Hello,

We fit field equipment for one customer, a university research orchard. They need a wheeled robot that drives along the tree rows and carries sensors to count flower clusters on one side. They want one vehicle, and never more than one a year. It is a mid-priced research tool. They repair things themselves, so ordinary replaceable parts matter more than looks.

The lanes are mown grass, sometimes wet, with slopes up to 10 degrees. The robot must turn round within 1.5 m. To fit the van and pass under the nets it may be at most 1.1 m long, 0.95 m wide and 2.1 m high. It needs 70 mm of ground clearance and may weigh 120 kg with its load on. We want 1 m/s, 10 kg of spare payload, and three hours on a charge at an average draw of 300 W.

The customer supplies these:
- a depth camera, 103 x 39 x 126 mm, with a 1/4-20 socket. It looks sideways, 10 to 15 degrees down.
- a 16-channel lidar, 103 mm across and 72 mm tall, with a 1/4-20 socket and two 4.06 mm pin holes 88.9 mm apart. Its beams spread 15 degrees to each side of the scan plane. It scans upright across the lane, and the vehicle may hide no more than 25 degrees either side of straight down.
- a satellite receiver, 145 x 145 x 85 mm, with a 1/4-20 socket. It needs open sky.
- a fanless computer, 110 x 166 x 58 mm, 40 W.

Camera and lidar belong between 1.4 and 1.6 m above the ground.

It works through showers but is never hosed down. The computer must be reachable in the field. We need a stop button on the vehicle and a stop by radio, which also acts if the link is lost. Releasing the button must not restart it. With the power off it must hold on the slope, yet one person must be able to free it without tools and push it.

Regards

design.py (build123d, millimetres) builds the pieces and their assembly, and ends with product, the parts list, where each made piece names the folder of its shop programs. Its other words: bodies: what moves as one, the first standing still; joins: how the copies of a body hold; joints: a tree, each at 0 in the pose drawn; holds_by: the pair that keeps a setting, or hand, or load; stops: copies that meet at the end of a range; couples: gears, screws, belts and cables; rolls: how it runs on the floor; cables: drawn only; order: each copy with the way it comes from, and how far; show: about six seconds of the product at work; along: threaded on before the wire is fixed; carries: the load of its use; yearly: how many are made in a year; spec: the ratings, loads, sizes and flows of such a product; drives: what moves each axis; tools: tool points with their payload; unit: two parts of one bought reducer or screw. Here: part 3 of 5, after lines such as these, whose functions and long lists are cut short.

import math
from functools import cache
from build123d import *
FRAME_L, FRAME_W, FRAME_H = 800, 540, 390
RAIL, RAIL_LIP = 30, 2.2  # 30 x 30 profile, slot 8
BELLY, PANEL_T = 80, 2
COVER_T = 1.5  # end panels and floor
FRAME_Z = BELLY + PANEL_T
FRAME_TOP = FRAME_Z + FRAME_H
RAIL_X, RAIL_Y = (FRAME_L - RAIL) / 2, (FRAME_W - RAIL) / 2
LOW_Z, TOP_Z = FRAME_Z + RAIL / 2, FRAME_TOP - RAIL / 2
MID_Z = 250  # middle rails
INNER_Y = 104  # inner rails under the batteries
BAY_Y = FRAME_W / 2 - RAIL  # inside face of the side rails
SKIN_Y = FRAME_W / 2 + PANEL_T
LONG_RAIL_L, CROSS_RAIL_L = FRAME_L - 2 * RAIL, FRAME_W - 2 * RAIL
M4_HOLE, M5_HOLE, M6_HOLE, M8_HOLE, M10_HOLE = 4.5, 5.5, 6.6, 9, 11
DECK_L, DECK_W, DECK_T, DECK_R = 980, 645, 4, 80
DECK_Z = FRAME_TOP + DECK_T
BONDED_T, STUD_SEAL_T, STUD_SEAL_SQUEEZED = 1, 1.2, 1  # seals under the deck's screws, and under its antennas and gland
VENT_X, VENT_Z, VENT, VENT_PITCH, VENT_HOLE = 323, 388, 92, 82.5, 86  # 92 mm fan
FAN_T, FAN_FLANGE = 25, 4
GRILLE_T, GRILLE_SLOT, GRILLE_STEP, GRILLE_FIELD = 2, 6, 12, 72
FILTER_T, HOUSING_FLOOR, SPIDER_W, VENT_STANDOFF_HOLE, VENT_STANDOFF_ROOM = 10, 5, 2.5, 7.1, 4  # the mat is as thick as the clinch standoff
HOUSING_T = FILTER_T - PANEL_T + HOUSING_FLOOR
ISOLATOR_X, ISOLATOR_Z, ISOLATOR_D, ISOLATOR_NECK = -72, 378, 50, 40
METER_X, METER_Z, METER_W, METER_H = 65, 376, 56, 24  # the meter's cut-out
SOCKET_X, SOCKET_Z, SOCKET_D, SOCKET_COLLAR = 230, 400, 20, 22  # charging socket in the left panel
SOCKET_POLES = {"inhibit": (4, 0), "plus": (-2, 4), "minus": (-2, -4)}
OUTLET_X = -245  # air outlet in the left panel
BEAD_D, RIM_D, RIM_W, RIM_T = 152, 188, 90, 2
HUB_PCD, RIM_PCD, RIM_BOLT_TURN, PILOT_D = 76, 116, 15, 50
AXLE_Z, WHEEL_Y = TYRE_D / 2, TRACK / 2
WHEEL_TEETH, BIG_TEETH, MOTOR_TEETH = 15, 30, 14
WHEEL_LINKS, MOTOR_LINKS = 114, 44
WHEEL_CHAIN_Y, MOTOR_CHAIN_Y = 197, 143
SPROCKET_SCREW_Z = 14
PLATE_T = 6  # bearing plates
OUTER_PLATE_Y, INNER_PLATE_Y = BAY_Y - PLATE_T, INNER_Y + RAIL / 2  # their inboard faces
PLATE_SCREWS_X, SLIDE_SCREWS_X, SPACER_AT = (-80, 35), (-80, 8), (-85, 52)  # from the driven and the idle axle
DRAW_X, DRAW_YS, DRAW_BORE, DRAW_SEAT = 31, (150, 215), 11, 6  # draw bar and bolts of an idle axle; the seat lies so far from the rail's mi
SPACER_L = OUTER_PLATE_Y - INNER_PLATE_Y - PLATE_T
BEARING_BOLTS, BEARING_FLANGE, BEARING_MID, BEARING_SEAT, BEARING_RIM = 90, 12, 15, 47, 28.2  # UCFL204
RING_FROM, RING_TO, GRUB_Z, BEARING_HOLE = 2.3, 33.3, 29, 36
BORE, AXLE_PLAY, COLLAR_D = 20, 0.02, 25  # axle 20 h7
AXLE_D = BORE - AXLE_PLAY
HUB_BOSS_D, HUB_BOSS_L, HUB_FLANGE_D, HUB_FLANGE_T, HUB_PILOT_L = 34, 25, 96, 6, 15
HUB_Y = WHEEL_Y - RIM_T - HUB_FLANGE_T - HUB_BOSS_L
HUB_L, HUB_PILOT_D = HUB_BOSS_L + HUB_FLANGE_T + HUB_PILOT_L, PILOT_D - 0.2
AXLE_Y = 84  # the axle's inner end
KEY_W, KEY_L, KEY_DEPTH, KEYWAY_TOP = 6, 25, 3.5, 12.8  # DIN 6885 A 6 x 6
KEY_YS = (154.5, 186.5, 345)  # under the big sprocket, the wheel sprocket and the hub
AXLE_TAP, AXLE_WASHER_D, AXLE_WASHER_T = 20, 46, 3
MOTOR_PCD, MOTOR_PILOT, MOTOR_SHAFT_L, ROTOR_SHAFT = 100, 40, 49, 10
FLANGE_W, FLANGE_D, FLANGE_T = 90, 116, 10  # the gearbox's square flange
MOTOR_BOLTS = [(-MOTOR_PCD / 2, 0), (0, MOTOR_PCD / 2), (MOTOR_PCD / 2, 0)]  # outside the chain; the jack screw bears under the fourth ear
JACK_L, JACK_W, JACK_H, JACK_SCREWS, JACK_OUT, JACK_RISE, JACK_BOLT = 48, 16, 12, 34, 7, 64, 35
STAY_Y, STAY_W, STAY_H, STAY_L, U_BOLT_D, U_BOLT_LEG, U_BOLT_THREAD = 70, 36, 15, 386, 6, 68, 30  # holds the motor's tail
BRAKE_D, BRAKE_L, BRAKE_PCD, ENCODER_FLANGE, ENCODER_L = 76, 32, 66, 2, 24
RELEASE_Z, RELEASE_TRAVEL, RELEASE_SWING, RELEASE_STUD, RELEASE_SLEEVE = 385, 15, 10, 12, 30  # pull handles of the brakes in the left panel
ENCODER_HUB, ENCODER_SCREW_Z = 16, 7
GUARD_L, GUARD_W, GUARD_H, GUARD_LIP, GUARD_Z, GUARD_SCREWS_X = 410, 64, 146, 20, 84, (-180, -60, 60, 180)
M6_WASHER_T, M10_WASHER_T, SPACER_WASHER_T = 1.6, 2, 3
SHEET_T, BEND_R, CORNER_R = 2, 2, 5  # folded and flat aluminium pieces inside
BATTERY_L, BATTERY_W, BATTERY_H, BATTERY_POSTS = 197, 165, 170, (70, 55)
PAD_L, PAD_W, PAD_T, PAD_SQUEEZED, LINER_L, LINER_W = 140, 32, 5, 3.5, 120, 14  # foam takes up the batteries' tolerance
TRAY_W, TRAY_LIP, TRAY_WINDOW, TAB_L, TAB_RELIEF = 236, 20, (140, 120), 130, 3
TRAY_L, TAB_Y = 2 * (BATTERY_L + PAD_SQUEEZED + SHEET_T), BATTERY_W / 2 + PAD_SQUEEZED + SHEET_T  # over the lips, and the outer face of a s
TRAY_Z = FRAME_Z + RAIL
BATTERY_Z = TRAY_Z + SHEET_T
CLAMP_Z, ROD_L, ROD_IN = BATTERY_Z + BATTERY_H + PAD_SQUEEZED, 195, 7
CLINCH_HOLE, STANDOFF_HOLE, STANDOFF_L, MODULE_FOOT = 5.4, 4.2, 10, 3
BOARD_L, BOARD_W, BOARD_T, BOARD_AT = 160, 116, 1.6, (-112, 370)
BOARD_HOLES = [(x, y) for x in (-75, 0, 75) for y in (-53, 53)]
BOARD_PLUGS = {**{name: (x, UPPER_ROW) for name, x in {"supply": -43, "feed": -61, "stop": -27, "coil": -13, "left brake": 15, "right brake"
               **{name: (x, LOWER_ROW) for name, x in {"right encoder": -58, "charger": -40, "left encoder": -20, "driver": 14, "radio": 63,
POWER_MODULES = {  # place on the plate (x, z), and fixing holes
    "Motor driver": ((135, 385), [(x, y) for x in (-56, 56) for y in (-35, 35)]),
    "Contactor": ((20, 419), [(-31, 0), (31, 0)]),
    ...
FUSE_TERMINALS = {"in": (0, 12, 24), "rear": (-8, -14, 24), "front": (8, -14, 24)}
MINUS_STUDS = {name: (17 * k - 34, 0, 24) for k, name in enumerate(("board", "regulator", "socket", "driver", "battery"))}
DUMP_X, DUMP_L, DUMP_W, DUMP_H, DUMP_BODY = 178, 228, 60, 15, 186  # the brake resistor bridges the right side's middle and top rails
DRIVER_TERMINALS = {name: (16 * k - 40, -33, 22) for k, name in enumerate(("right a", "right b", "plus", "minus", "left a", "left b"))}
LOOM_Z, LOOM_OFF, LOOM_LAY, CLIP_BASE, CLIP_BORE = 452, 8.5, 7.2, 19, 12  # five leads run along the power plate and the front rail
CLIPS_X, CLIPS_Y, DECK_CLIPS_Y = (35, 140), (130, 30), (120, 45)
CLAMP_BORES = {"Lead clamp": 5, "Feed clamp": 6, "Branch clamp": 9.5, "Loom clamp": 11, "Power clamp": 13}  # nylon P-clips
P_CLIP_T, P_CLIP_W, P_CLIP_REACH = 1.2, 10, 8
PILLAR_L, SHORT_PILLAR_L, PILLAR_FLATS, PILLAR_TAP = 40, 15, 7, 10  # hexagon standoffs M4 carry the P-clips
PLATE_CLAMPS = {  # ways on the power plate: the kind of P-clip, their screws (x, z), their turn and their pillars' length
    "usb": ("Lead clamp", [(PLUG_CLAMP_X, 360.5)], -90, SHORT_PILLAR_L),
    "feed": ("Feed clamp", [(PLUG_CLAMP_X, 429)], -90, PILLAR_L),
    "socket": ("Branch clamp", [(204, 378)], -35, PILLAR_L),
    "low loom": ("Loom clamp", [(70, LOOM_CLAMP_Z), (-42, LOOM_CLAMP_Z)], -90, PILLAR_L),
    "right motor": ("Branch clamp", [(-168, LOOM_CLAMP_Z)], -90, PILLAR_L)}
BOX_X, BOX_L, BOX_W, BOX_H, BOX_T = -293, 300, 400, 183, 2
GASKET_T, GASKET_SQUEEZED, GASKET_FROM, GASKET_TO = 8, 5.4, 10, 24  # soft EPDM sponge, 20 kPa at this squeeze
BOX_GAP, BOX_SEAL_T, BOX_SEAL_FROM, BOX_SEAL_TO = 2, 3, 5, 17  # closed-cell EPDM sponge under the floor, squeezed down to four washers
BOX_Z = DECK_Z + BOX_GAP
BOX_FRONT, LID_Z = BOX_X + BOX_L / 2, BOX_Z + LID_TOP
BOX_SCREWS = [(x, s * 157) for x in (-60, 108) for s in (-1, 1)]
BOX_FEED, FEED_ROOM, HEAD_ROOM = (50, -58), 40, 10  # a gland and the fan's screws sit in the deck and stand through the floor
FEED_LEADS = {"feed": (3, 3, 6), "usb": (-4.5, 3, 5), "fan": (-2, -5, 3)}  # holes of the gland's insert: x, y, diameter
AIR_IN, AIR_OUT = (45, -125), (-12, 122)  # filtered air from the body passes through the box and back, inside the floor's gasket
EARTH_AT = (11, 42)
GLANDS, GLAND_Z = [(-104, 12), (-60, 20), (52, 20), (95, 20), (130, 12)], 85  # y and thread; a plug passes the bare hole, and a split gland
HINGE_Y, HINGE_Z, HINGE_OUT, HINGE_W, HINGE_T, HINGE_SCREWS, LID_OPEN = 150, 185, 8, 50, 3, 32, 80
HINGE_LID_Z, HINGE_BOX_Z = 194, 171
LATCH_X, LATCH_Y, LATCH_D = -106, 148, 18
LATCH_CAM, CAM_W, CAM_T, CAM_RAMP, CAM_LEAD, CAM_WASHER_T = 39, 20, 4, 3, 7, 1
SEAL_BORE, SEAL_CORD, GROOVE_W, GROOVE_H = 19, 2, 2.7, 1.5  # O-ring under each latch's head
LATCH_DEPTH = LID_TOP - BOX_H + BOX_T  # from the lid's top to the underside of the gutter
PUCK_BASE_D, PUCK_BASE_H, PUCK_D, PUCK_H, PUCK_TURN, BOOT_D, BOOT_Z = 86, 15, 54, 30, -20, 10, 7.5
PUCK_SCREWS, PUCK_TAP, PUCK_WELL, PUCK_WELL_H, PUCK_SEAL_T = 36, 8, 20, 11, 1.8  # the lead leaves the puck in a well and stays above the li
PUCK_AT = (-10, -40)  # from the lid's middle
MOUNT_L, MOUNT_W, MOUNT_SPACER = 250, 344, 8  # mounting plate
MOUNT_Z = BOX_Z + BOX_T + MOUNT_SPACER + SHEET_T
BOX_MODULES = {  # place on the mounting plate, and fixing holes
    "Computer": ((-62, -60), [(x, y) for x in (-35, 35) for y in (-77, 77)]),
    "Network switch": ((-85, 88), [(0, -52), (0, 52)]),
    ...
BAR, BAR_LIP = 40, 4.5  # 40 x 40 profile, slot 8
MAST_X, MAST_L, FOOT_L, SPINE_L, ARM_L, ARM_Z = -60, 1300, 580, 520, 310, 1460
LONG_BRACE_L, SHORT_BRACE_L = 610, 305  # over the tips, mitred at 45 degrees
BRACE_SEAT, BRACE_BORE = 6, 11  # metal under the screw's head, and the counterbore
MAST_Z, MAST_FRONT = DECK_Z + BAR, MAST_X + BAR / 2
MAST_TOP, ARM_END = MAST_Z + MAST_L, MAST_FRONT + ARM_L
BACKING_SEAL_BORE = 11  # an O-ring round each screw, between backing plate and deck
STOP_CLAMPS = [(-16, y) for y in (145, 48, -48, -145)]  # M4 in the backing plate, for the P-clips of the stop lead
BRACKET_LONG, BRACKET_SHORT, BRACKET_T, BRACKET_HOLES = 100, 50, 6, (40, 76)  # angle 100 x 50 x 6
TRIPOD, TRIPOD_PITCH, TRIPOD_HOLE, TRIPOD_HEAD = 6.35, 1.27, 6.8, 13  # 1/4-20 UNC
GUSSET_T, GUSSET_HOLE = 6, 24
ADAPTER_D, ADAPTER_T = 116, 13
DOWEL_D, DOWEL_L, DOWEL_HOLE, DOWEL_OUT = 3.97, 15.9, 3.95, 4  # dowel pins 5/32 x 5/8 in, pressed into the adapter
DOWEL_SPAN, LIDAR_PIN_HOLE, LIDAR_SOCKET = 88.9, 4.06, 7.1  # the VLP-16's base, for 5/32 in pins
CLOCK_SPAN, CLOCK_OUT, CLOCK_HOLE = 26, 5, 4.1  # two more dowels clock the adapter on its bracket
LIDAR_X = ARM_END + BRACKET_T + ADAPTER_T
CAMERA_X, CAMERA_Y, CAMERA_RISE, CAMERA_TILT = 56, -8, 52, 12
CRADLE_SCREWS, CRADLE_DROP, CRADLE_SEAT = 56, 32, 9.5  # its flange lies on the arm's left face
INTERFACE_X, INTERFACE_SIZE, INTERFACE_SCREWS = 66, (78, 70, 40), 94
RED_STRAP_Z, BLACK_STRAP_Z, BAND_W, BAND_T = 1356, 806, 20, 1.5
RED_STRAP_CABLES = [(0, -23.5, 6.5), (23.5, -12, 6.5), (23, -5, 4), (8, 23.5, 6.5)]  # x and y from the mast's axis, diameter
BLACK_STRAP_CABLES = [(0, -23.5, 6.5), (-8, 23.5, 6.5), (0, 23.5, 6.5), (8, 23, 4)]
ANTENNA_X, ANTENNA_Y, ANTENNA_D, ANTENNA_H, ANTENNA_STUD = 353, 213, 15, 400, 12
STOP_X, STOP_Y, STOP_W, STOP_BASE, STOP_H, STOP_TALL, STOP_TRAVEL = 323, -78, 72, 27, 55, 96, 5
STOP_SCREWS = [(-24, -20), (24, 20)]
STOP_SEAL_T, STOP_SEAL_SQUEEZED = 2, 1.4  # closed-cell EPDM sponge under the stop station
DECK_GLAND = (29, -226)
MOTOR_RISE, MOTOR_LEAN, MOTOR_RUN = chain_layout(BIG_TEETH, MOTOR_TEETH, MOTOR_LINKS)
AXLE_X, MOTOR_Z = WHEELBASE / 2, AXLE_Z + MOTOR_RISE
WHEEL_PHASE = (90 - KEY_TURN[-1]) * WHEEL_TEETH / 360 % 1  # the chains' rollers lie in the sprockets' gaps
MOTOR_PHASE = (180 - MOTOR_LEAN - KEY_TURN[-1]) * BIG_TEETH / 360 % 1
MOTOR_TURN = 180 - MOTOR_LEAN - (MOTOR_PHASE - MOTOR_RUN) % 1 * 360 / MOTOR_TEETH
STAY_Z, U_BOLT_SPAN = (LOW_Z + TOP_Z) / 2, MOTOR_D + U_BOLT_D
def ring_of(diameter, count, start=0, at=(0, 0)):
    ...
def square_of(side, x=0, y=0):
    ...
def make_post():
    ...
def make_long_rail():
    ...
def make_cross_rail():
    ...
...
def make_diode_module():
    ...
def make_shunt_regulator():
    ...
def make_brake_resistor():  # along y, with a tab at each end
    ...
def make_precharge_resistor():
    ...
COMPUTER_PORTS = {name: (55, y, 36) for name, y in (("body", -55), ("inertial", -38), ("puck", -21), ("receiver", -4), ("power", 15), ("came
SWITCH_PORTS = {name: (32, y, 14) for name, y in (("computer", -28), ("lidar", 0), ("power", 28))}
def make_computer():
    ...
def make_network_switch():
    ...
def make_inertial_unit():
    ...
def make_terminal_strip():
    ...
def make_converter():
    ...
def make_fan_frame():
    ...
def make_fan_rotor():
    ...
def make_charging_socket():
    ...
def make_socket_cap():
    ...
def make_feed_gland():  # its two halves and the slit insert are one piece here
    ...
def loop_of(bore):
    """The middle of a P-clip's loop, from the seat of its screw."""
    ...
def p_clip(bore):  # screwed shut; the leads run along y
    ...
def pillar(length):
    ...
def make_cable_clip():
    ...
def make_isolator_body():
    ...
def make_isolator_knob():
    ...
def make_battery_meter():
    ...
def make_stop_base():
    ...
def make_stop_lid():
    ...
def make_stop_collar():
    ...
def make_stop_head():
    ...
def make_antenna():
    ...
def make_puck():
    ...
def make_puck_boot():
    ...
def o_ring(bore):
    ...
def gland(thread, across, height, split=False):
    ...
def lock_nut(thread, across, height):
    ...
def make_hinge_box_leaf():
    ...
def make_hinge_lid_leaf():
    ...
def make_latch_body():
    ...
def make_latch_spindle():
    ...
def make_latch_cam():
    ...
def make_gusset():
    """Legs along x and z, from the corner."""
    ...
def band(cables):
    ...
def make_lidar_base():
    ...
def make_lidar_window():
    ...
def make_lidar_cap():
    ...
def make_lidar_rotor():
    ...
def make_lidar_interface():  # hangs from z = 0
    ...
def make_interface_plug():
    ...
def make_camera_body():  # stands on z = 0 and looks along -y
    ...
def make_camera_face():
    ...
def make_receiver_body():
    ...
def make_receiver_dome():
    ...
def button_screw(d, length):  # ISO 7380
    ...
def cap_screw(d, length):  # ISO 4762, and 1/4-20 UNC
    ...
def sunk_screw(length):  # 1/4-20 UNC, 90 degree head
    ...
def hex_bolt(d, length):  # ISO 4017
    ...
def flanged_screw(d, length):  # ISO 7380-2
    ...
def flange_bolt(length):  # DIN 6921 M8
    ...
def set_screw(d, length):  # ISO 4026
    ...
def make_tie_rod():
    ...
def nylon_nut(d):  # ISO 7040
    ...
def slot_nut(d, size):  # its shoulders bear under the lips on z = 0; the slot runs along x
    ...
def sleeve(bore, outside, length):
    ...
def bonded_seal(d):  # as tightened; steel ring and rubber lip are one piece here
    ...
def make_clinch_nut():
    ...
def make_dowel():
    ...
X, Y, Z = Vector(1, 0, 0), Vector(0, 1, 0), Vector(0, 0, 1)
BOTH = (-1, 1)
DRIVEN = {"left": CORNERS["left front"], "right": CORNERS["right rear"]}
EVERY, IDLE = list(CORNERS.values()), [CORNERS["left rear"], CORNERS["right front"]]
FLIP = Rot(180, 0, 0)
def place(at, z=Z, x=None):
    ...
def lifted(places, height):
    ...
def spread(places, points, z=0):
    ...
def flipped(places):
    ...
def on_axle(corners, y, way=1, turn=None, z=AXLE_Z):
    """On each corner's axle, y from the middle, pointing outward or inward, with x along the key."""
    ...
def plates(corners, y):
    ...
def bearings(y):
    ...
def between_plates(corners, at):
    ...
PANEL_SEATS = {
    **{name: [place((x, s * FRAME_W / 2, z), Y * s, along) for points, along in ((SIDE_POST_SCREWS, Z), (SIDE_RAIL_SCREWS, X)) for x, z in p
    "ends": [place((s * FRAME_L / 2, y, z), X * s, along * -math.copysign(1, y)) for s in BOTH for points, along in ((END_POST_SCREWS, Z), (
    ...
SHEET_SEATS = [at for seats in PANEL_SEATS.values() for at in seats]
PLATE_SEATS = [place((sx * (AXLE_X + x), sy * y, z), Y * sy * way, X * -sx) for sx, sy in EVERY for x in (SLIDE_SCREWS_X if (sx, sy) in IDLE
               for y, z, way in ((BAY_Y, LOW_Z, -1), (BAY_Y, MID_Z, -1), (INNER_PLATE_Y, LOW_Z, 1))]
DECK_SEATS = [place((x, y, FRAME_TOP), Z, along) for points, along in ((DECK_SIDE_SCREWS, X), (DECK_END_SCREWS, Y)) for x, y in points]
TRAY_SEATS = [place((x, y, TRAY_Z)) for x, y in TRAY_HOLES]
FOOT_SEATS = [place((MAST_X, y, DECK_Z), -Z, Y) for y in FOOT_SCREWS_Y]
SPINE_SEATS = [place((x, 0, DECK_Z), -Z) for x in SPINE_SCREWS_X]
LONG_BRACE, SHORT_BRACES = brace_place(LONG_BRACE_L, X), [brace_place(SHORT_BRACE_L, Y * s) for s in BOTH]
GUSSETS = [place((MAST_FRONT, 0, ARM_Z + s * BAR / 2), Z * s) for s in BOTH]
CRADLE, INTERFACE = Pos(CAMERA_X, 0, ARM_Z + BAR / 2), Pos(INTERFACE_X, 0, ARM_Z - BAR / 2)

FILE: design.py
MAST_SEATS = {
    "braces": [LONG_BRACE * end for end in brace_ends(LONG_BRACE_L)] + [at * end for at in SHORT_BRACES for end in brace_ends(SHORT_BRACE_L)],
    "gussets": [at * leg for at in GUSSETS for leg in (Pos(GUSSET_HOLE, 0, 0), Location((0, 0, GUSSET_HOLE), (0, 90, 0)))],
    "receiver": [place((MAST_X, -BAR / 2, MAST_TOP + BRACKET_T - h), -Y, Z) for h in BRACKET_HOLES],
    "lidar": [place((ARM_END + BRACKET_T - h, -BAR / 2, ARM_Z), -Y) for h in BRACKET_HOLES],
    "camera": spread([place((CAMERA_X, BAR / 2, ARM_Z), Y)], ring_of(CRADLE_SCREWS, 2)),
    "interface": flipped(spread([INTERFACE], ring_of(INTERFACE_SCREWS, 2)))}
BRACKET_SEATS = MAST_SEATS["receiver"] + MAST_SEATS["lidar"]
OTHER_SEATS = MAST_SEATS["braces"] + MAST_SEATS["gussets"] + MAST_SEATS["camera"] + MAST_SEATS["interface"]

LONG_RAILS = [place((0, s * y, z), X) for y, z in ((INNER_Y, LOW_Z), (RAIL_Y, LOW_Z), (RAIL_Y, MID_Z), (RAIL_Y, TOP_Z)) for s in BOTH]
CROSS_RAILS = [place((s * RAIL_X, 0, z), Y * s, X * s) for z in (LOW_Z, TOP_Z) for s in BOTH]
BEARINGS = bearings(OUTER_PLATE_Y) + bearings(INNER_PLATE_Y)
RINGS = on_axle(EVERY, OUTER_PLATE_Y, -1) + on_axle(EVERY, INNER_PLATE_Y, -1)
WHEEL_SPROCKETS, BIG_SPROCKETS = on_axle(EVERY, WHEEL_CHAIN_Y, -1), on_axle(DRIVEN.values(), MOTOR_CHAIN_Y)
MOTOR_SPROCKETS = on_axle(DRIVEN.values(), MOTOR_CHAIN_Y, 1, MOTOR_TURN, MOTOR_Z)
MOTORS = [place((s * AXLE_X, s * INNER_PLATE_Y, MOTOR_Z), Y * s, X * s) for s, _ in DRIVEN.values()]

BRAKES = flipped(lifted(MOTORS, -MOTOR_END))
SPACERS = between_plates(EVERY, SPACER_AT)
SPACER_SEATS = lifted(flipped(SPACERS), PLATE_T) + lifted(SPACERS, SPACER_L + PLATE_T)
SHIELDS = [place((sx * AXLE_X, sy * SKIN_Y, AXLE_Z), Y * sy) for sx, sy in IDLE]
SHIELD_SEATS = [place((x, sy * SKIN_Y, z), Y * sy) for sx, sy in IDLE for x, z in shield_screws(sx)]
RIMS, HUBS = on_axle(EVERY, WHEEL_Y, -1), on_axle(EVERY, HUB_Y)
JACKS = on_axle(DRIVEN.values(), INNER_PLATE_Y, -1, 0, AXLE_Z + JACK_RISE)
JACK_SEATS = [place((s * AXLE_X, s * (INNER_PLATE_Y - JACK_OUT), AXLE_Z + JACK_RISE - JACK_H / 2), -Z) for s, _ in DRIVEN.values()]
STAYS = [place((s * (FRAME_L / 2 - RAIL), -s * STAY_Y, STAY_Z), X * -s, Y * -s) for s, _ in DRIVEN.values()]
SADDLES = [place((s * AXLE_X, -s * STAY_Y, MOTOR_Z), Y, X * s) for s, _ in DRIVEN.values()]
U_BOLT_SEATS = flipped(spread(STAYS, ring_of(U_BOLT_SPAN, 2, 90, (0, MOTOR_Z - STAY_Z))))
RELEASES = [place((s * AXLE_X, SKIN_Y, RELEASE_Z), Y, Z) for s, _ in DRIVEN.values()]
MOTOR_SEATS = spread(MOTORS, [(x, -y) for x, y in MOTOR_BOLTS], PLATE_T)
BEARING_HEADS = spread(BEARINGS[:4], ring_of(BEARING_BOLTS, 2), BEARING_FLANGE) + flipped(spread(BEARINGS[4:], ring_of(BEARING_BOLTS, 2), -PLATE_T))
BEARING_SEATS = flipped(spread(BEARINGS[:4], ring_of(BEARING_BOLTS, 2), -PLATE_T)) + spread(BEARINGS[4:], ring_of(BEARING_BOLTS, 2), BEARING_FLANGE)
BATTERIES = [Pos(s * BATTERY_L / 2, 0, BATTERY_Z) for s in BOTH]
POWER = place((0, BAY_Y - SHEET_T, 0), -Y)
BOARD = POWER * Pos(*BOARD_AT, STANDOFF_L - SHEET_T)
DUMP = place((DUMP_X, -BAY_Y, (MID_Z + TOP_Z) / 2), Y)
INLET, OUTLET = place((VENT_X, -FRAME_W / 2, VENT_Z), Y), place((OUTLET_X, FRAME_W / 2, VENT_Z), -Y)
FAN = INLET * Pos(0, 0, HOUSING_T)
BOX_FAN = place((BOX_X + AIR_IN[0], AIR_IN[1], FRAME_TOP), -Z)
GRILLES = [place((x, s * SKIN_Y, VENT_Z), Y * s, X * -s) for s, x in zip(BOTH, (VENT_X, OUTLET_X))]
ISOLATOR, METER, SOCKET = place((ISOLATOR_X, -SKIN_Y, ISOLATOR_Z), -Y), place((METER_X, -SKIN_Y, METER_Z), -Y), place((SOCKET_X, SKIN_Y, SOCKET_Z), Y)
BOX, LID, MOUNT = Pos(BOX_X, 0, BOX_Z), Pos(BOX_X, 0, LID_Z), Pos(BOX_X, 0, MOUNT_Z)
FEED = BOX * Pos(*BOX_FEED, -BOX_GAP)
BOX_GLANDS = [place((BOX_FRONT, y, BOX_Z + GLAND_Z), X) for y, _ in GLANDS]
SMALL_GLANDS, LARGE_GLANDS = ([at for at, (_, size) in zip(BOX_GLANDS, GLANDS) if size == wanted] for wanted in (12, 20))
HINGES = [place((BOX_FRONT + HINGE_OUT, s * HINGE_Y, BOX_Z + HINGE_Z), -Y) for s in BOTH]
HINGE_SEATS = [place((BOX_FRONT, y, BOX_Z + z), X) for z in (HINGE_BOX_Z, HINGE_LID_Z) for y in HINGE_HOLES_Y]
LATCHES = spread([LID], [(LATCH_X, -LATCH_Y), (LATCH_X, LATCH_Y)])
BOX_ENDS = [BOX * Rot(0, 0, turn) * Pos(0, -BOX_W / 2) for turn in (0, 180)]
EARTHS = [at * place((EARTH_AT[0], 0, EARTH_AT[1]), -Y) for at in BOX_ENDS]
PUCK_BASE = LID * Pos(*PUCK_AT) * Rot(0, 0, PUCK_TURN)
BOOT = PUCK_BASE * radial(0, PUCK_BASE_D / 2, BOOT_Z)
PUCK_SEATS = flipped(spread([PUCK_BASE], ring_of(PUCK_SCREWS, 2, 90), -BOX_T))
STOP = Pos(STOP_X, STOP_Y, DECK_Z + STOP_SEAL_SQUEEZED)
STOP_GLAND = STOP * radial(180, STOP_W / 2 - 1, STOP_BASE / 2 + 1) * Rot(0, 0, 30)
DECK_STUDS = [Pos(*at, DECK_Z) for at in (DECK_GLAND, (ANTENNA_X, -ANTENNA_Y), (ANTENNA_X, ANTENNA_Y))]
LEAD_GLAND, *ANTENNAS = lifted(DECK_STUDS, STUD_SEAL_SQUEEZED)
BACKING = Pos(MAST_X, 0, FRAME_TOP - PLATE_T)
RECEIVER, LIDAR, CAMERA = Pos(MAST_X, 0, MAST_TOP + BRACKET_T), place((LIDAR_X, 0, ARM_Z), X, -Z), CRADLE * CAMERA_SEAT
PLUG = INTERFACE * place((-INTERFACE_SIZE[0] / 2, -22, -24), -X)
MODULE_AT = {name: frame * Pos(*at) for frame, modules in ((POWER, POWER_MODULES), (MOUNT, BOX_MODULES)) for name, (at, _) in modules.items()}
MODULE_SEATS = spread([POWER], module_holes(POWER_MODULES)) + spread([MOUNT], module_holes(BOX_MODULES))
CLAMP_BARS = lifted(BATTERIES, CLAMP_Z - BATTERY_Z)
PILLARS = [(at, length) for _, screws, _, length in PLATE_CLAMPS.values() for at in spread([POWER], screws)] + [(at, PILLAR_L) for at in spread(CLAMP_BARS, BAR_PILLARS, SHEET_T)]
CLAMPS = {  # each way of the harness: its kind of P-clip, and their seats in the order in which the leads pass
    **{way: (kind, [at * Rot(0, 0, turn) for at in spread([POWER], screws, length)]) for way, (kind, screws, turn, length) in PLATE_CLAMPS.items()},
    **{way: ("Power clamp", spread([bar], BAR_PILLARS, SHEET_T + PILLAR_L)) for way, bar in zip(("rear bar", "front bar"), CLAMP_BARS)},
    "stop": ("Lead clamp", [at * Rot(0, 180, 0) for at in spread([BACKING], STOP_CLAMPS)])}
DECK_CLIPS = [place((FEED.position.X, y, FRAME_TOP), -Z, Y) for y in DECK_CLIPS_Y]

AT = {
    "Post": [Pos(sx * RAIL_X, sy * RAIL_Y, FRAME_Z) for sx, sy in EVERY],
    "Long rail": LONG_RAILS,
    "Cross rail": CROSS_RAILS,
    "Frame screw": [at * end * Pos(0, 0, length / 2 + RAIL_LIP) for rails, length in ((LONG_RAILS, LONG_RAIL_L), (CROSS_RAILS, CROSS_RAIL_L)) for at in rails for end in (Pos(), FLIP)],
    "Floor": [Pos(0, 0, FRAME_Z - COVER_T)],
    "Right panel": [place((0, -FRAME_W / 2, 0), -Y)],
    "Left panel": [place((0, SKIN_Y, 0), -Y)],
    "End panel": [place((s * FRAME_L / 2, 0, 0), X * s, Y * s) for s in BOTH],
    "Panel screw": [at for name, seats in PANEL_SEATS.items() for at in lifted(seats, COVER_T if name in ("ends", "floor") else PANEL_T)],
    "Panel nut": lifted(SHEET_SEATS, -RAIL_LIP),
    "Deck": [Pos(0, 0, FRAME_TOP)],
    "Deck seal": lifted(DECK_SEATS + SPINE_SEATS, DECK_T) + lifted(FOOT_SEATS, DECK_T + PLATE_T),
    "Deck screw": lifted(DECK_SEATS, DECK_T + BONDED_T),
    "Plate screw": lifted(PLATE_SEATS, PLATE_T) + flipped(spread(JACKS, ring_of(JACK_SCREWS, 2), -PLATE_T)),
    "Frame nut": lifted(PLATE_SEATS + DECK_SEATS + TRAY_SEATS, -RAIL_LIP),
    "Outer plate": plates(DRIVEN.values(), OUTER_PLATE_Y),
    "Slide plate": plates(IDLE, OUTER_PLATE_Y),
    "Inner plate": plates(IDLE, INNER_PLATE_Y),
    "Motor plate": plates(DRIVEN.values(), INNER_PLATE_Y),
    "Plate spacer": SPACERS,
    "Spacer washer": SPACER_SEATS,
    "Spacer screw": lifted(SPACER_SEATS, SPACER_WASHER_T),
    "Draw bar": between_plates(IDLE, DRAW_AT),
    "Draw bolt": [place((sx * (RAIL_X + DRAW_SEAT), sy * y, LOW_Z), X * sx) for sx, sy in IDLE for y in DRAW_YS],  # turned with the end panel off and the plates' screws eased
    "Bearing housing": BEARINGS,
    "Bearing outer ring": BEARINGS,
    "Bearing inner ring": RINGS,
    "Grub screw": [at * radial(a, AXLE_D / 2 + 5, GRUB_Z) for at in RINGS for a in GRUB_TURNS],
    "Bearing bolt": lifted(BEARING_HEADS, M10_WASHER_T),
    "Bearing washer": BEARING_HEADS + BEARING_SEATS,
    "Bearing nut": lifted(BEARING_SEATS, M10_WASHER_T),
    "Axle": on_axle(EVERY, AXLE_Y),
    "Key": [at * radial(0, BORE / 2 - KEY_DEPTH, 0) for corners, y in zip((DRIVEN.values(), EVERY, EVERY), KEY_YS) for at in on_axle(corners, y)],
    "Wheel sprocket": WHEEL_SPROCKETS,
    "Big sprocket": BIG_SPROCKETS,
    "Motor sprocket": MOTOR_SPROCKETS,
    "Sprocket screw": [at * radial(0, BORE / 2 - KEY_DEPTH + KEY_W + 10, SPROCKET_SCREW_Z) for at in WHEEL_SPROCKETS + BIG_SPROCKETS + MOTOR_SPROCKETS],
    "Wheel chain": [place((-AXLE_X, s * WHEEL_CHAIN_Y, AXLE_Z), -Y) for s, _ in DRIVEN.values()],
    "Motor chain": [place((s * AXLE_X, s * MOTOR_CHAIN_Y, AXLE_Z), -Y, Z) for s, _ in DRIVEN.values()],
    "Gearbox housing": MOTORS,
    "Gearbox output": on_axle(DRIVEN.values(), INNER_PLATE_Y, 1, MOTOR_TURN, MOTOR_Z),
    "Motor stator": MOTORS,
    "Motor rotor": MOTORS,
    "Motor washer": MOTOR_SEATS + U_BOLT_SEATS,
    "Motor bolt": lifted(MOTOR_SEATS, M6_WASHER_T),
    "Jack block": JACKS,
    "Jack screw": lifted(JACK_SEATS, JACK_BOLT - (MOTOR_RISE - FLANGE_D / 2 - JACK_RISE + JACK_H / 2)),
    "Jack nut": JACK_SEATS,
    "Motor stay": STAYS,
    "Motor saddle": SADDLES,
    "U-bolt": SADDLES,
    "U-bolt nut": lifted(U_BOLT_SEATS, M6_WASHER_T),
    "Brake body": BRAKES,
    "Brake disc": BRAKES,
    "Brake lever": BRAKES,
    "Release sleeve": RELEASES,
    "Release handle": RELEASES,
    "Encoder housing": lifted(BRAKES, BRAKE_L),
    "Encoder disc": lifted(BRAKES, BRAKE_L),
    "Encoder screw": [at * radial(90, ROTOR_SHAFT / 2 + 4, BRAKE_L + ENCODER_SCREW_Z) for at in BRAKES],
    "Brake screw": spread(BRAKES, BRAKE_SCREWS, BRAKE_L + ENCODER_FLANGE),
    "Chain guard": [place((0, s * BAY_Y, GUARD_Z), Z, X * s) for s in BOTH],
    "Axle shield": SHIELDS,
    "V-ring": [at for corner in EVERY for at in on_axle([corner], SKIN_Y + PANEL_T * (corner in IDLE))],
    "Hub": HUBS,
    "Axle washer": lifted(HUBS, HUB_L),
    "Axle screw": lifted(HUBS, HUB_L + AXLE_WASHER_T),
    "Tyre": [place((sx * AXLE_X, sy * WHEEL_Y, AXLE_Z), -Y) for sx, sy in EVERY],
    "Rim": RIMS,
    "Rim bolt": flipped(spread(RIMS, ring_of(RIM_PCD, 6, RIM_BOLT_TURN))),
    "Hub bolt": spread(RIMS, ring_of(HUB_PCD, 4), RIM_T + HUB_FLANGE_T),
    "Hub nut": flipped(spread(RIMS, ring_of(HUB_PCD, 4), -RIM_T)),
    "Battery tray": [Pos(0, 0, TRAY_Z)],
    "Tray liner": [place(way * s * (out - SHEET_T) + Z * (TRAY_Z + TRAY_LIP - 1 - LINER_W / 2), way * -s, Z) for way, out in ((X, TRAY_L / 2), (Y, TAB_Y)) for s in BOTH],
    "Battery": BATTERIES,
    "Tie rod": lifted(TRAY_SEATS, ROD_L - ROD_IN),
    "Tray nut": lifted(TRAY_SEATS, SHEET_T),
    "Clamp bar": CLAMP_BARS,
    "Clamp nut": lifted(TRAY_SEATS, CLAMP_Z + SHEET_T - TRAY_Z),
    "Battery pad": lifted(BATTERIES, BATTERY_H + PAD_SQUEEZED - PAD_T),
    "Power plate": lifted([POWER], -SHEET_T),
    "Standoff": spread([POWER], STANDOFFS, -SHEET_T),
    "Vehicle board": [BOARD],
    "Board screw": spread([BOARD], BOARD_HOLES, BOARD_T),
    **{name: [at] for name, at in MODULE_AT.items()},
    "Module screw": lifted(MODULE_SEATS, MODULE_FOOT) + lifted(HINGE_SEATS, HINGE_T) + lifted(SHIELD_SEATS, PANEL_T),
    "Clinch nut": flipped(lifted(MODULE_SEATS, -SHEET_T) + lifted(HINGE_SEATS, -BOX_T) + lifted(SHIELD_SEATS, -PANEL_T)),
    "Brake resistor": [DUMP],
    "Cable clip": spread([POWER], [(x, LOOM_Z) for x in CLIPS_X]) + [place((RAIL_X - RAIL / 2, y, LOOM_Z), -X) for y in CLIPS_Y] + DECK_CLIPS,
    **{name: [at for at, length in PILLARS if length == wanted] for name, wanted in (("Pillar", PILLAR_L), ("Short pillar", SHORT_PILLAR_L))},
    "Pillar screw": flipped(lifted([at for at, _ in PILLARS], -SHEET_T)),
    **{name: [at for kind, seats in CLAMPS.values() if kind == name for at in seats] for name in CLAMP_BORES},
    "Clamp screw": lifted([at for _, seats in CLAMPS.values() for at in seats], 2 * P_CLIP_T),
    "Vent standoff": spread([INLET, OUTLET], square_of(VENT_PITCH), -PANEL_T),
    "Filter housing": [INLET, OUTLET],
    "Housing screw": spread([OUTLET], square_of(VENT_PITCH), HOUSING_T),
    "Filter mat": lifted(GRILLES, -FILTER_T),
    "Grille": GRILLES,
    "Grille screw": spread(GRILLES, square_of(VENT_PITCH), GRILLE_T),
    "Fan frame": [FAN, BOX_FAN],
    "Fan rotor": [FAN, BOX_FAN],
    "Fan screw": spread([FAN], square_of(VENT_PITCH), FAN_T) + flipped(spread([BOX_FAN], square_of(VENT_PITCH), -DECK_T)),
    "Small screw": spread([STOP], STOP_SCREWS, MODULE_FOOT) + EARTHS,
    "Small nut": spread([BOX_FAN], square_of(VENT_PITCH), FAN_T) + flipped(spread([STOP], STOP_SCREWS, -STOP_SEAL_SQUEEZED - DECK_T) + lifted(EARTHS, -BOX_T)),
    "Isolator body": [ISOLATOR],
    "Isolator knob": [ISOLATOR],
    "Isolator nut": flipped(lifted([ISOLATOR], -PANEL_T)),
    "Battery meter": [METER],
    "Charging socket": [SOCKET],
    "Socket cap": [SOCKET],
    "Socket nut": flipped(lifted([SOCKET], -PANEL_T)),
    "Enclosure body": [BOX],
    "Enclosure end": BOX_ENDS,
    "Floor gasket": lifted([BOX], -BOX_SEAL_T),
    "Floor washer": spread([BOX], BOX_SCREWS, -BOX_GAP),
    "Feed gland": [FEED],
    "Feed nut": flipped(lifted([FEED], -DECK_T)),
    "Mounting spacer": spread([BOX], BOX_SCREWS, BOX_T),
    "Mounting plate": lifted([MOUNT], -SHEET_T),
    "Enclosure screw": spread([MOUNT], BOX_SCREWS),
    "Enclosure nut": flipped(spread([BOX], BOX_SCREWS, -BOX_GAP - DECK_T)),
    "Large gland": LARGE_GLANDS,
    "Large lock nut": flipped(lifted(LARGE_GLANDS, -BOX_T)),
    "Puck gland": SMALL_GLANDS[:1],
    "Gland": SMALL_GLANDS[1:] + [LEAD_GLAND],
    "Stud seal": lifted(DECK_STUDS, (STUD_SEAL_SQUEEZED - STUD_SEAL_T) / 2),
    "Lock nut": flipped(lifted(SMALL_GLANDS, -BOX_T) + lifted(RELEASES, -PANEL_T) + lifted(DECK_STUDS, -DECK_T)),
    "Lid": [LID],
    "Lid gasket": lifted([LID], -BOX_T - GASKET_T),
    "Hinge box leaf": HINGES,
    "Hinge lid leaf": HINGES,
    "Latch body": LATCHES,
    "Latch spindle": LATCHES,
    "Latch seal": lifted(LATCHES, GROOVE_H / 2),
    "Latch nut": flipped(lifted(LATCHES, -BOX_T)),
    "Latch cam": lifted(LATCHES, -LATCH_DEPTH),
    "Cam washer": flipped(lifted(LATCHES, -LATCH_DEPTH - CAM_T)),
    "Cam screw": flipped(lifted(LATCHES, -LATCH_DEPTH - CAM_T - CAM_WASHER_T)),
    "Puck seal": PUCK_SEATS,
    "Puck screw": lifted(PUCK_SEATS, PUCK_SEAL_T),
    "Puck base": [PUCK_BASE],
    "Puck antenna": lifted([PUCK_BASE], PUCK_BASE_H),
    "Puck boot": [BOOT],
    "Stop gasket": lifted([STOP], -STOP_SEAL_T),
    "Stop base": [STOP],
    "Stop lid": [STOP],
    "Stop collar": [STOP],
    "Stop head": [STOP],
    "Stop gland": [STOP_GLAND],
    "Antenna": ANTENNAS,
    "Backing plate": [BACKING],
    "Backing seal": spread([BACKING], BACKING_SEALS, PLATE_T - GROOVE_H / 2),
    "Foot rail": [place((MAST_X, 0, DECK_Z + BAR / 2), Y, Z)],
    "Spine rail": [place((MAST_FRONT, 0, DECK_Z + BAR / 2), X)],
    "Foot screw": lifted(FOOT_SEATS, DECK_T + PLATE_T + BONDED_T),
    "Spine screw": lifted(SPINE_SEATS, DECK_T + BONDED_T),
    "Mast": [Pos(MAST_X, 0, MAST_Z)],
    "Mast seal": flipped([BACKING]),
    "Mast bolt": lifted(flipped([BACKING]), BONDED_T),
    "Long brace": [LONG_BRACE],
    "Short brace": SHORT_BRACES,
    "Arm": [place((MAST_FRONT, 0, ARM_Z), X)],
    "Gusset": GUSSETS,
    "Mast screw": lifted(OTHER_SEATS, BRACE_SEAT),
    "Bracket screw": lifted(BRACKET_SEATS, BRACKET_T),
    "Mast nut": lifted(FOOT_SEATS + SPINE_SEATS + BRACKET_SEATS + OTHER_SEATS, -BAR_LIP),
    "Sensor bracket": [place((MAST_X, -BAR / 2 - BRACKET_T, MAST_TOP + BRACKET_T), -X, Y), place((ARM_END + BRACKET_T, -BAR / 2 - BRACKET_T, ARM_Z), Z, Y)],
    "Receiver body": [RECEIVER],
    "Receiver dome": [RECEIVER],
    "Receiver screw": flipped(lifted([RECEIVER], -BRACKET_T)),
    "Lidar adapter": lifted([LIDAR], -ADAPTER_T),
    "Dowel": spread([LIDAR], ring_of(DOWEL_SPAN, 2, 90), DOWEL_OUT - DOWEL_L) + flipped(spread([LIDAR], ring_of(CLOCK_SPAN, 2), DOWEL_L - CLOCK_OUT - ADAPTER_T)),
    **{f"Lidar {name}": [LIDAR] for name in ("base", "window", "cap", "rotor")},
    "Lidar screw": flipped(lifted([LIDAR], -ADAPTER_T - BRACKET_T)),
    "Lidar interface": [INTERFACE],
    "Interface plug": [PLUG],
    "Camera cradle": [CRADLE],
    "Camera body": [CAMERA],
    "Camera face": [CAMERA],
    "Camera screw": flipped(lifted([CAMERA], -CRADLE_SEAT)),
    "Red strap": [Pos(MAST_X, 0, RED_STRAP_Z)],
    "Black strap": [Pos(MAST_X, 0, BLACK_STRAP_Z)],
}


def copies(name, shape):
    return [at * shape for at in AT[name]]


if __name__ == "__main__":
    assembly = Compound(children=[
        *copies("Post", make_post()),  # Post
        *copies("Long rail", make_long_rail()),  # Long rail
        *copies("Cross rail", make_cross_rail()),  # Cross rail
        *copies("Frame screw", button_screw(8, 20)),  # Frame screw
        *copies("Floor", make_floor()),  # Floor
        *copies("Right panel", make_right_panel()),  # Right panel
        *copies("Left panel", make_left_panel()),  # Left panel
        *copies("End panel", make_end_panel()),  # End panel
        *copies("Panel screw", button_screw(5, 10)),  # Panel screw
        *copies("Panel nut", slot_nut(5, RAIL)),  # Panel nut
        *copies("Deck", make_deck()),  # Deck
        *copies("Deck seal", bonded_seal(6)),  # Deck seal
        *copies("Deck screw", flanged_screw(6, 12)),  # Deck screw
        *copies("Plate screw", button_screw(6, 14)),  # Plate screw
        *copies("Frame nut", slot_nut(6, RAIL)),  # Frame nut
        *copies("Outer plate", make_outer_plate()),  # Outer plate
        *copies("Slide plate", make_slide_plate()),  # Slide plate
        *copies("Inner plate", make_inner_plate()),  # Inner plate
        *copies("Motor plate", make_motor_plate()),  # Motor plate
        *copies("Plate spacer", make_plate_spacer()),  # Plate spacer
        *copies("Spacer washer", sleeve(6.4, 17, SPACER_WASHER_T)),  # Spacer washer
        *copies("Spacer screw", button_screw(6, 16)),  # Spacer screw
        *copies("Draw bar", make_draw_bar()),  # Draw bar
        *copies("Draw bolt", cap_screw(6, 55)),  # Draw bolt
        *copies("Bearing housing", make_bearing_housing()),  # Bearing housing
        *copies("Bearing outer ring", make_bearing_outer_ring()),  # Bearing outer ring
        *copies("Bearing inner ring", make_bearing_inner_ring()),  # Bearing inner ring
        *copies("Grub screw", set_screw(6, 5)),  # Grub screw
        *copies("Bearing bolt", hex_bolt(10, 35)),  # Bearing bolt
        *copies("Bearing washer", sleeve(10.5, 20, M10_WASHER_T)),  # Bearing washer
        *copies("Bearing nut", nylon_nut(10)),  # Bearing nut
        *copies("Axle", make_axle()),  # Axle
        *copies("Key", make_key()),  # Key
        *copies("Wheel sprocket", sprocket(WHEEL_TEETH)),  # Wheel sprocket
        *copies("Big sprocket", sprocket(BIG_TEETH)),  # Big sprocket
        *copies("Motor sprocket", sprocket(MOTOR_TEETH)),  # Motor sprocket
        *copies("Sprocket screw", set_screw(6, 10)),  # Sprocket screw
        *copies("Wheel chain", chain(WHEEL_TEETH, WHEEL_TEETH, WHEEL_LINKS, WHEEL_PHASE)),  # Wheel chain
        *copies("Motor chain", chain(BIG_TEETH, MOTOR_TEETH, MOTOR_LINKS, MOTOR_PHASE)),  # Motor chain
        *copies("Gearbox housing", make_gearbox_housing()),  # Gearbox housing
        *copies("Gearbox output", make_gearbox_output()),  # Gearbox output
        *copies("Motor stator", make_motor_stator()),  # Motor stator
        *copies("Motor rotor", make_motor_rotor()),  # Motor rotor
        *copies("Motor washer", sleeve(6.4, 12, M6_WASHER_T)),  # Motor washer
        *copies("Motor bolt", hex_bolt(6, 16)),  # Motor bolt
        *copies("Jack block", make_jack_block()),  # Jack block
        *copies("Jack screw", hex_bolt(6, JACK_BOLT)),  # Jack screw

        *copies("Jack nut", lock_nut(6, 10, 5.2)),  # Jack nut
        *copies("Motor stay", make_motor_stay()),  # Motor stay
        *copies("Motor saddle", make_motor_saddle()),  # Motor saddle
        *copies("U-bolt", make_u_bolt()),  # U-bolt
        *copies("U-bolt nut", nylon_nut(6)),  # U-bolt nut
        *copies("Brake body", make_brake_body()),  # Brake body
        *copies("Brake disc", make_brake_disc()),  # Brake disc
        *copies("Brake lever", make_brake_lever()),  # Brake lever
        *copies("Release sleeve", make_release_sleeve()),  # Release sleeve
        *copies("Release handle", make_release_handle()),  # Release handle
        *copies("Encoder housing", make_encoder_housing()),  # Encoder housing
        *copies("Encoder disc", make_encoder_disc()),  # Encoder disc
        *copies("Encoder screw", set_screw(3, 4)),  # Encoder screw
        *copies("Brake screw", cap_screw(4, 40)),  # Brake screw
        *copies("Chain guard", make_chain_guard()),  # Chain guard
        *copies("Axle shield", make_axle_shield()),  # Axle shield
        *copies("V-ring", make_v_ring()),  # V-ring
        *copies("Hub", make_hub()),  # Hub
        *copies("Axle washer", make_axle_washer()),  # Axle washer
        *copies("Axle screw", button_screw(8, 20)),  # Axle screw
        *copies("Tyre", make_tyre()),  # Tyre
        *copies("Rim", make_rim()),  # Rim
        *copies("Rim bolt", make_rim_bolt()),  # Rim bolt
        *copies("Hub bolt", hex_bolt(8, 22)),  # Hub bolt
        *copies("Hub nut", nylon_nut(8)),  # Hub nut
        *copies("Battery tray", make_battery_tray()),  # Battery tray
        *copies("Tray liner", make_tray_liner()),  # Tray liner
        *copies("Battery", make_battery()),  # Battery
        *copies("Tie rod", make_tie_rod()),  # Tie rod
        *copies("Tray nut", lock_nut(6, 10, 5.2)),  # Tray nut
        *copies("Clamp bar", make_clamp_bar()),  # Clamp bar
        *copies("Clamp nut", nylon_nut(6)),  # Clamp nut
        *copies("Battery pad", make_battery_pad()),  # Battery pad
        *copies("Power plate", make_power_plate()),  # Power plate
        *copies("Standoff", sleeve(3, STANDOFF_HOLE, STANDOFF_L)),  # Standoff
        *copies("Vehicle board", make_vehicle_board()),  # Vehicle board
        *copies("Board screw", button_screw(3, 6)),  # Board screw
        *copies("Motor driver", make_motor_driver()),  # Motor driver
        *copies("Contactor", make_contactor()),  # Contactor
        *copies("Radio receiver", make_radio_receiver()),  # Radio receiver
        *copies("Main fuse", make_main_fuse()),  # Main fuse
        *copies("Board fuse", make_fuse_block()),  # Board fuse
        *copies("Drive fuse", make_fuse_block()),  # Drive fuse
        *copies("Minus bar", make_minus_bar()),  # Minus bar
        *copies("Diode module", make_diode_module()),  # Diode module
        *copies("Precharge resistor", make_precharge_resistor()),  # Precharge resistor
        *copies("Shunt regulator", make_shunt_regulator()),  # Shunt regulator
        *copies("Brake resistor", make_brake_resistor()),  # Brake resistor
        *copies("Computer", make_computer()),  # Computer
        *copies("Network switch", make_network_switch()),  # Network switch
        *copies("Inertial unit", make_inertial_unit()),  # Inertial unit
        *copies("Terminal strip", make_terminal_strip()),  # Terminal strip
        *copies("Converter 19 V", make_converter()),  # Converter 19 V
        *copies("Converter 12 V", make_converter()),  # Converter 12 V
        *copies("Converter 5 V", make_converter()),  # Converter 5 V
        *copies("Module screw", button_screw(4, 8)),  # Module screw
        *copies("Clinch nut", make_clinch_nut()),  # Clinch nut
        *copies("Cable clip", make_cable_clip()),  # Cable clip
        *copies("Pillar", pillar(PILLAR_L)),  # Pillar
        *copies("Short pillar", pillar(SHORT_PILLAR_L)),  # Short pillar
        *copies("Pillar screw", button_screw(4, 8)),  # Pillar screw
        *copies("Lead clamp", p_clip(CLAMP_BORES["Lead clamp"])),  # Lead clamp
        *copies("Feed clamp", p_clip(CLAMP_BORES["Feed clamp"])),  # Feed clamp
        *copies("Branch clamp", p_clip(CLAMP_BORES["Branch clamp"])),  # Branch clamp
        *copies("Loom clamp", p_clip(CLAMP_BORES["Loom clamp"])),  # Loom clamp
        *copies("Power clamp", p_clip(CLAMP_BORES["Power clamp"])),  # Power clamp
        *copies("Clamp screw", flanged_screw(4, 8)),  # Clamp screw
        *copies("Vent standoff", sleeve(4, VENT_STANDOFF_HOLE, FILTER_T)),  # Vent standoff
        *copies("Filter housing", make_filter_housing()),  # Filter housing
        *copies("Housing screw", button_screw(4, 10)),  # Housing screw
        *copies("Filter mat", make_filter_mat()),  # Filter mat
        *copies("Grille", make_grille()),  # Grille
        *copies("Grille screw", button_screw(4, 6)),  # Grille screw
        *copies("Fan frame", make_fan_frame()),  # Fan frame
        *copies("Fan rotor", make_fan_rotor()),  # Fan rotor
        *copies("Fan screw", button_screw(4, 35)),  # Fan screw
        *copies("Small screw", button_screw(4, 16)),  # Small screw
        *copies("Small nut", nylon_nut(4)),  # Small nut
        *copies("Isolator body", make_isolator_body()),  # Isolator body
        *copies("Isolator knob", make_isolator_knob()),  # Isolator knob
        *copies("Isolator nut", lock_nut(ISOLATOR_NECK, 50, 7)),  # Isolator nut
        *copies("Battery meter", make_battery_meter()),  # Battery meter
        *copies("Charging socket", make_charging_socket()),  # Charging socket
        *copies("Socket cap", make_socket_cap()),  # Socket cap
        *copies("Socket nut", lock_nut(SOCKET_D, 26, 5)),  # Socket nut
        *copies("Enclosure body", make_enclosure_body()),  # Enclosure body
        *copies("Enclosure end", make_enclosure_end()),  # Enclosure end
        *copies("Floor gasket", make_floor_gasket()),  # Floor gasket
        *copies("Floor washer", sleeve(M6_HOLE, 22, BOX_GAP)),  # Floor washer
        *copies("Feed gland", make_feed_gland()),  # Feed gland
        *copies("Feed nut", lock_nut(25, 32, 6)),  # Feed nut
        *copies("Mounting spacer", sleeve(6.4, 12, MOUNT_SPACER)),  # Mounting spacer
        *copies("Mounting plate", make_mounting_plate()),  # Mounting plate
        *copies("Enclosure screw", button_screw(6, 30)),  # Enclosure screw
        *copies("Enclosure nut", nylon_nut(6)),  # Enclosure nut
        *copies("Large gland", gland(20, 25, 27, split=True)),  # Large gland
        *copies("Large lock nut", lock_nut(20, 26, 6)),  # Large lock nut
        *copies("Puck gland", gland(12, 15, 21, split=True)),  # Puck gland
        *copies("Gland", gland(12, 15, 21)),  # Gland
        *copies("Stud seal", sleeve(12, 16, STUD_SEAL_T)),  # Stud seal
        *copies("Lock nut", lock_nut(12, 18, 5)),  # Lock nut
        *copies("Lid", make_lid()),  # Lid
        *copies("Lid gasket", make_lid_gasket()),  # Lid gasket
        *copies("Hinge box leaf", make_hinge_box_leaf()),  # Hinge box leaf
        *copies("Hinge lid leaf", make_hinge_lid_leaf()),  # Hinge lid leaf
        *copies("Latch body", make_latch_body()),  # Latch body
        *copies("Latch spindle", make_latch_spindle()),  # Latch spindle
        *copies("Latch seal", o_ring(SEAL_BORE)),  # Latch seal
        *copies("Latch nut", lock_nut(LATCH_D, 22, 4)),  # Latch nut
        *copies("Latch cam", make_latch_cam()),  # Latch cam
        *copies("Cam washer", sleeve(4.3, 12, CAM_WASHER_T)),  # Cam washer
        *copies("Cam screw", button_screw(4, 8)),  # Cam screw
        *copies("Puck seal", sleeve(4, 12, PUCK_SEAL_T)),  # Puck seal
        *copies("Puck screw", button_screw(4, 25)),  # Puck screw
        *copies("Puck base", make_puck_base()),  # Puck base
        *copies("Puck antenna", make_puck()),  # Puck antenna
        *copies("Puck boot", make_puck_boot()),  # Puck boot
        *copies("Stop gasket", make_stop_gasket()),  # Stop gasket
        *copies("Stop base", make_stop_base()),  # Stop base
        *copies("Stop lid", make_stop_lid()),  # Stop lid
        *copies("Stop collar", make_stop_collar()),  # Stop collar
        *copies("Stop head", make_stop_head()),  # Stop head
        *copies("Stop gland", gland(16, 22, 27)),  # Stop gland
        *copies("Antenna", make_antenna()),  # Antenna
        *copies("Backing plate", make_backing_plate()),  # Backing plate
        *copies("Backing seal", o_ring(BACKING_SEAL_BORE)),  # Backing seal
        *copies("Foot rail", make_foot_rail()),  # Foot rail
        *copies("Spine rail", make_spine_rail()),  # Spine rail
        *copies("Foot screw", flanged_screw(6, 20)),  # Foot screw
        *copies("Spine screw", flanged_screw(6, 16)),  # Spine screw
        *copies("Mast", make_mast()),  # Mast
        *copies("Mast seal", bonded_seal(8)),  # Mast seal
        *copies("Mast bolt", flange_bolt(70)),  # Mast bolt
        *copies("Long brace", make_long_brace()),  # Long brace
        *copies("Short brace", make_short_brace()),  # Short brace
        *copies("Arm", make_arm()),  # Arm
        *copies("Gusset", make_gusset()),  # Gusset
        *copies("Mast screw", cap_screw(6, 16)),  # Mast screw
        *copies("Bracket screw", button_screw(6, 16)),  # Bracket screw
        *copies("Mast nut", slot_nut(6, BAR)),  # Mast nut
        *copies("Sensor bracket", make_sensor_bracket()),  # Sensor bracket
        *copies("Receiver body", make_receiver_body()),  # Receiver body
        *copies("Receiver dome", make_receiver_dome()),  # Receiver dome
        *copies("Receiver screw", sunk_screw(12.7)),  # Receiver screw
        *copies("Lidar adapter", make_lidar_adapter()),  # Lidar adapter
        *copies("Dowel", make_dowel()),  # Dowel
        *copies("Lidar base", make_lidar_base()),  # Lidar base
        *copies("Lidar window", make_lidar_window()),  # Lidar window
        *copies("Lidar cap", make_lidar_cap()),  # Lidar cap
        *copies("Lidar rotor", make_lidar_rotor()),  # Lidar rotor
        *copies("Lidar screw", sunk_screw(25.4)),  # Lidar screw
        *copies("Lidar interface", make_lidar_interface()),  # Lidar interface
        *copies("Interface plug", make_interface_plug()),  # Interface plug
        *copies("Camera cradle", make_camera_cradle()),  # Camera cradle
        *copies("Camera body", make_camera_body()),  # Camera body
        *copies("Camera face", make_camera_face()),  # Camera face
        *copies("Camera screw", cap_screw(TRIPOD, 15.9)),  # Camera screw
        *copies("Red strap", band(RED_STRAP_CABLES)),  # Red strap
        *copies("Black strap", band(BLACK_STRAP_CABLES)),  # Black strap
    ])


# ================================================================ cables
def spot(frame, *local):
    return (frame * Pos(*local)).position


def cable(d, colour, *points, on_lid=0):
    """A cable along straight runs, with bends of four diameters' radius at the points between."""
    points = [Vector(p) for p in points]
    ways = [(b - a).normalized() for a, b in zip(points, points[1:])]
    through = [(points[0], ways[0])]
    for p, a, b in zip(points[1:], ways, ways[1:]):
        lead = 4 * d * math.tan(math.radians(a.get_angle(b)) / 2) + 1
        through += [(p - a * lead, a), (p + b * lead, b)]
    through.append((points[-1], ways[-1]))
    return {"d": d, "finish": f"{colour} rubber", "through": [["lid" if k < on_lid else "frame", [round(v, 1) for v in p], [round(v, 3) for v in way]] for k, (p, way) in enumerate(through)]}


def out_of(frame, at, run, way=(0, 0, 1)):
    """A terminal, and the point at which its lead first bends."""
    return [spot(frame, *at), spot(frame, *(Vector(at) + Vector(way) * run))]


def into(frame, at, run, way=(0, 0, 1)):
    return out_of(frame, at, run, way)[::-1]


def at_plug(plug, pole=0):
    x, y = BOARD_PLUGS[plug]
    return spot(BOARD, x + pole, y, BOARD_T + 1)


def from_board(plug, run, pole=0):
    return [at_plug(plug, pole), at_plug(plug, pole) - Y * run]


def clamped(way, d, turn, before, after):
    """A straight run through a way's P-clips, from its bend before the first to its bend after the last; the lead lies against the loop at an angle."""
    kind, seats = CLAMPS[way]
    x, _, z = loop_of(CLAMP_BORES[kind])
    (x, z), = ring_of(CLAMP_BORES[kind] - d, 1, turn, (x, z))
    return [spot(seats[0], x, before, z), spot(seats[-1], x, -after, z)]


def under_deck(lead, before, after):
    """A straight run through the deck's clips, in line with the lead's hole in the gland."""
    return [spot(clip, along, FEED_LEADS[lead][0] * 0.75, LOOM_OFF) for clip, along in zip(DECK_CLIPS, (before, -after))]


def through_deck(lead, below, above):
    return [spot(FEED, *FEED_LEADS[lead][:2], z) for z in (-below, above)]


def release_wire(side, brake, handle):
    """The steel wire from a brake's lever to its handle."""
    ends = (f"{side} brake lever", spot(brake, 0, RELEASE_Z - MOTOR_Z, BRAKE_L / 2)), (f"{side} brake handle", spot(handle, 0, 0, -RELEASE_SLEEVE - RELEASE_TRAVEL - 6))
    return {"d": 2, "finish": "stainless steel", "through": [[body, [round(v, 1) for v in p], list(Y)] for body, p in ends]}


def from_socket(pole, run):
    return out_of(SOCKET, (*SOCKET_POLES[pole], -24), run, -Z)


def post(battery, side, run=38):
    return out_of(BATTERIES[battery], (side * BATTERY_POSTS[0], BATTERY_POSTS[1], BATTERY_H + 10), run)


def from_lug(battery, side, run):
    """A lead that leaves a battery's post sideways, toward the power plate."""
    return out_of(BATTERIES[battery], (side * BATTERY_POSTS[0], BATTERY_POSTS[1] + 10, BATTERY_H + 6), run, Y)


def port(name, run):
    return into(MODULE_AT["Computer"], COMPUTER_PORTS[name], run, X)


def switch_port(name, run):
    return into(MODULE_AT["Network switch"], SWITCH_PORTS[name], run, X)


def by_mast(lay, z):
    return MAST_X + lay[0], lay[1], z


def loom(lane, start, end=None):
    """One of the five leads in the clips: along the power plate from x = start, and along the front rail to y = end."""
    off, up = ring_of(LOOM_LAY, 5)[lane]
    x, y, z = RAIL_X - RAIL / 2 - LOOM_OFF - off, BAY_Y - SHEET_T - LOOM_OFF - off, LOOM_Z + up
    return [(start, y, z), (x - 80, y, z)] if end is None else [(start, y, z), (x, y, z), (x, end, z)]


def through_gland(k, outside, inside):
    return [spot(BOX_GLANDS[k], 0, 0, outside), spot(BOX_GLANDS[k], 0, 0, -inside)]


DRIVER, CONTACTOR, RADIO, FUSE, BOARD_FUSE, DRIVE_FUSE, MINUS_BAR, DIODE, PRECHARGE, REGULATOR = (MODULE_AT[name] for name in POWER_MODULES)
STRIP = MODULE_AT["Terminal strip"]
NEAR_LAY, NETWORK_LAY, SUPPLY_LAY, CAMERA_LAY = RED_STRAP_CABLES
BACK, LOOP_Z, POLES = (-1, 0, 0), BLACK_STRAP_Z - 30, {"red": -2.54, "black": 2.54}
BRAKE_LEAD = (*ring_of(BRAKE_D, 1, 215)[0], 18)
# Rails: two LiFePO4 batteries in series give 25.6 V, 100 A. An 80 A fuse and the isolator lead to the contactor. Each of its two studs feeds a fuse block by 10 mm2.
#   Drive rail, 25.6 V, 76 A peak, 10 mm2: contactor to the dual driver, which feeds each motor with 38 A peak over 4 mm2; minus returns by the bar.
#     33 ohm across the contactor charge the driver's capacitors before it closes: 0.9 A at most, over 0.5 mm2, with a 2 A fuse at each end.
#     The shunt regulator (25 A fuse, 4 mm2) switches 1 ohm across this rail above 29.5 V, so braking needs neither a battery that takes charge nor a closed contactor.
#     The resistor takes 870 W at 29.5 V; both motors at their current limit and full speed return 1030 W for a tenth of a second, which lifts the rail to 33 V at most.
#   Board rail, 25.6 V, 15 A fuse, 1.5 mm2, with a 36 V suppressor diode at the board's inlet.
#   Stop rail, 25.6 V, 3 A fuse: the plus of the contactor coil (0.2 A) and both brakes (0.6 A each) passes one closed contact of the stop button, one stop relay of the radio
#     receiver and the board's run relay; their return passes the button's second contact and the second stop relay. The radio's relays open at its stop key or when the link is lost.
#     Any one contact drops the contactor, takes away the driver's enable and applies the brakes; a short from loop to loop blows the fuse.
#     The run relay holds itself. It drops when a loop opens, when the regulator is dead or its resistor too hot, or when the controller's pulses to the watchdog stop for 0.1 s,
#     and only the radio's start key pulls it in again. The controller also reads both loops and the contactor's auxiliary contact, and holds all off until they agree.
#     The switch of each brake lever lies in the coil's plus, so the robot cannot drive with a brake released by hand.
#   The same fuse feeds the body's fan (0.12 A) and the meter. 5 V, 0.5 A from the board's converter feeds controller, watchdog, both encoders and the radio receiver.
#   Charging, 28.4 V (3.51 V a cell), 10 A, 4 mm2: socket, the diode, which keeps the contacts dead, and a 20 A fuse. The charger's plug grounds the third contact, which bars driving.
#   Enclosure rail, 25.6 V, 7.5 A fuse: terminal strip to the enclosure's fan (0.12 A) and the converters for computer (19 V, 4 A), lidar (12 V, 2 A) and network switch (5 V, 2 A).
#   Drive commands and odometry pass by USB between the computer and the controller's own socket.
#   Camera, satellite receiver and inertial unit take power and data by USB from the computer. Signal and small supply cables carry both poles.
#   P-clips grip the leads beside their plugs and on their way across the bay; no free length reaches a chain.
#   Feed and USB stay clamped on the power plate, rise through the split gland and are plugged inside the enclosure. The stop lead stays clamped under the deck
#   and is plugged on the board through the open rear end, the antennas' SMA plugs through the front.
CABLES = [
    cable(6.5, "red", *post(0, 1), *post(1, -1)[::-1]),
    cable(6.5, "red", *from_lug(0, -1, 30), *into(FUSE, (-26, 0, 30), 25)),
    cable(6.5, "red", *out_of(FUSE, (26, 0, 30), 16), *clamped("rear bar", 6.5, 180, 13, 16), *into(ISOLATOR, (-11, 0, -46), 24, -Z)),
    cable(6.5, "red", *out_of(CONTACTOR, (-12, 6, 56), 26), *clamped("rear bar", 6.5, 0, 26, 16), *into(ISOLATOR, (11, 0, -46), 24, -Z)),
    cable(6.5, "red", *out_of(CONTACTOR, (12, 6, 56), 34), *into(DRIVER, DRIVER_TERMINALS["plus"], 50)),
    *[cable(6.5, "red", spot(CONTACTOR, s * 12, 0, 52), *into(block, FUSE_TERMINALS["in"], 28)) for s, block in zip(BOTH, (BOARD_FUSE, DRIVE_FUSE))],
    cable(6.5, "black", *out_of(DRIVER, DRIVER_TERMINALS["minus"], 40), *into(MINUS_BAR, MINUS_STUDS["driver"], 26)),
    cable(6.5, "black", *from_lug(1, 1, 30), *into(MINUS_BAR, MINUS_STUDS["battery"], 30)),
    cable(4.5, "red", *out_of(DRIVER, DRIVER_TERMINALS["left a"], 60), *clamped("front bar", 4.5, 38, 21, 29), *into(MOTORS[0], MOTOR_LEADS[0], 30, BACK)),
    cable(4.5, "black", *out_of(DRIVER, DRIVER_TERMINALS["left b"], 60), *clamped("front bar", 4.5, -26, 19, 28), *into(MOTORS[0], MOTOR_LEADS[1], 30, BACK)),
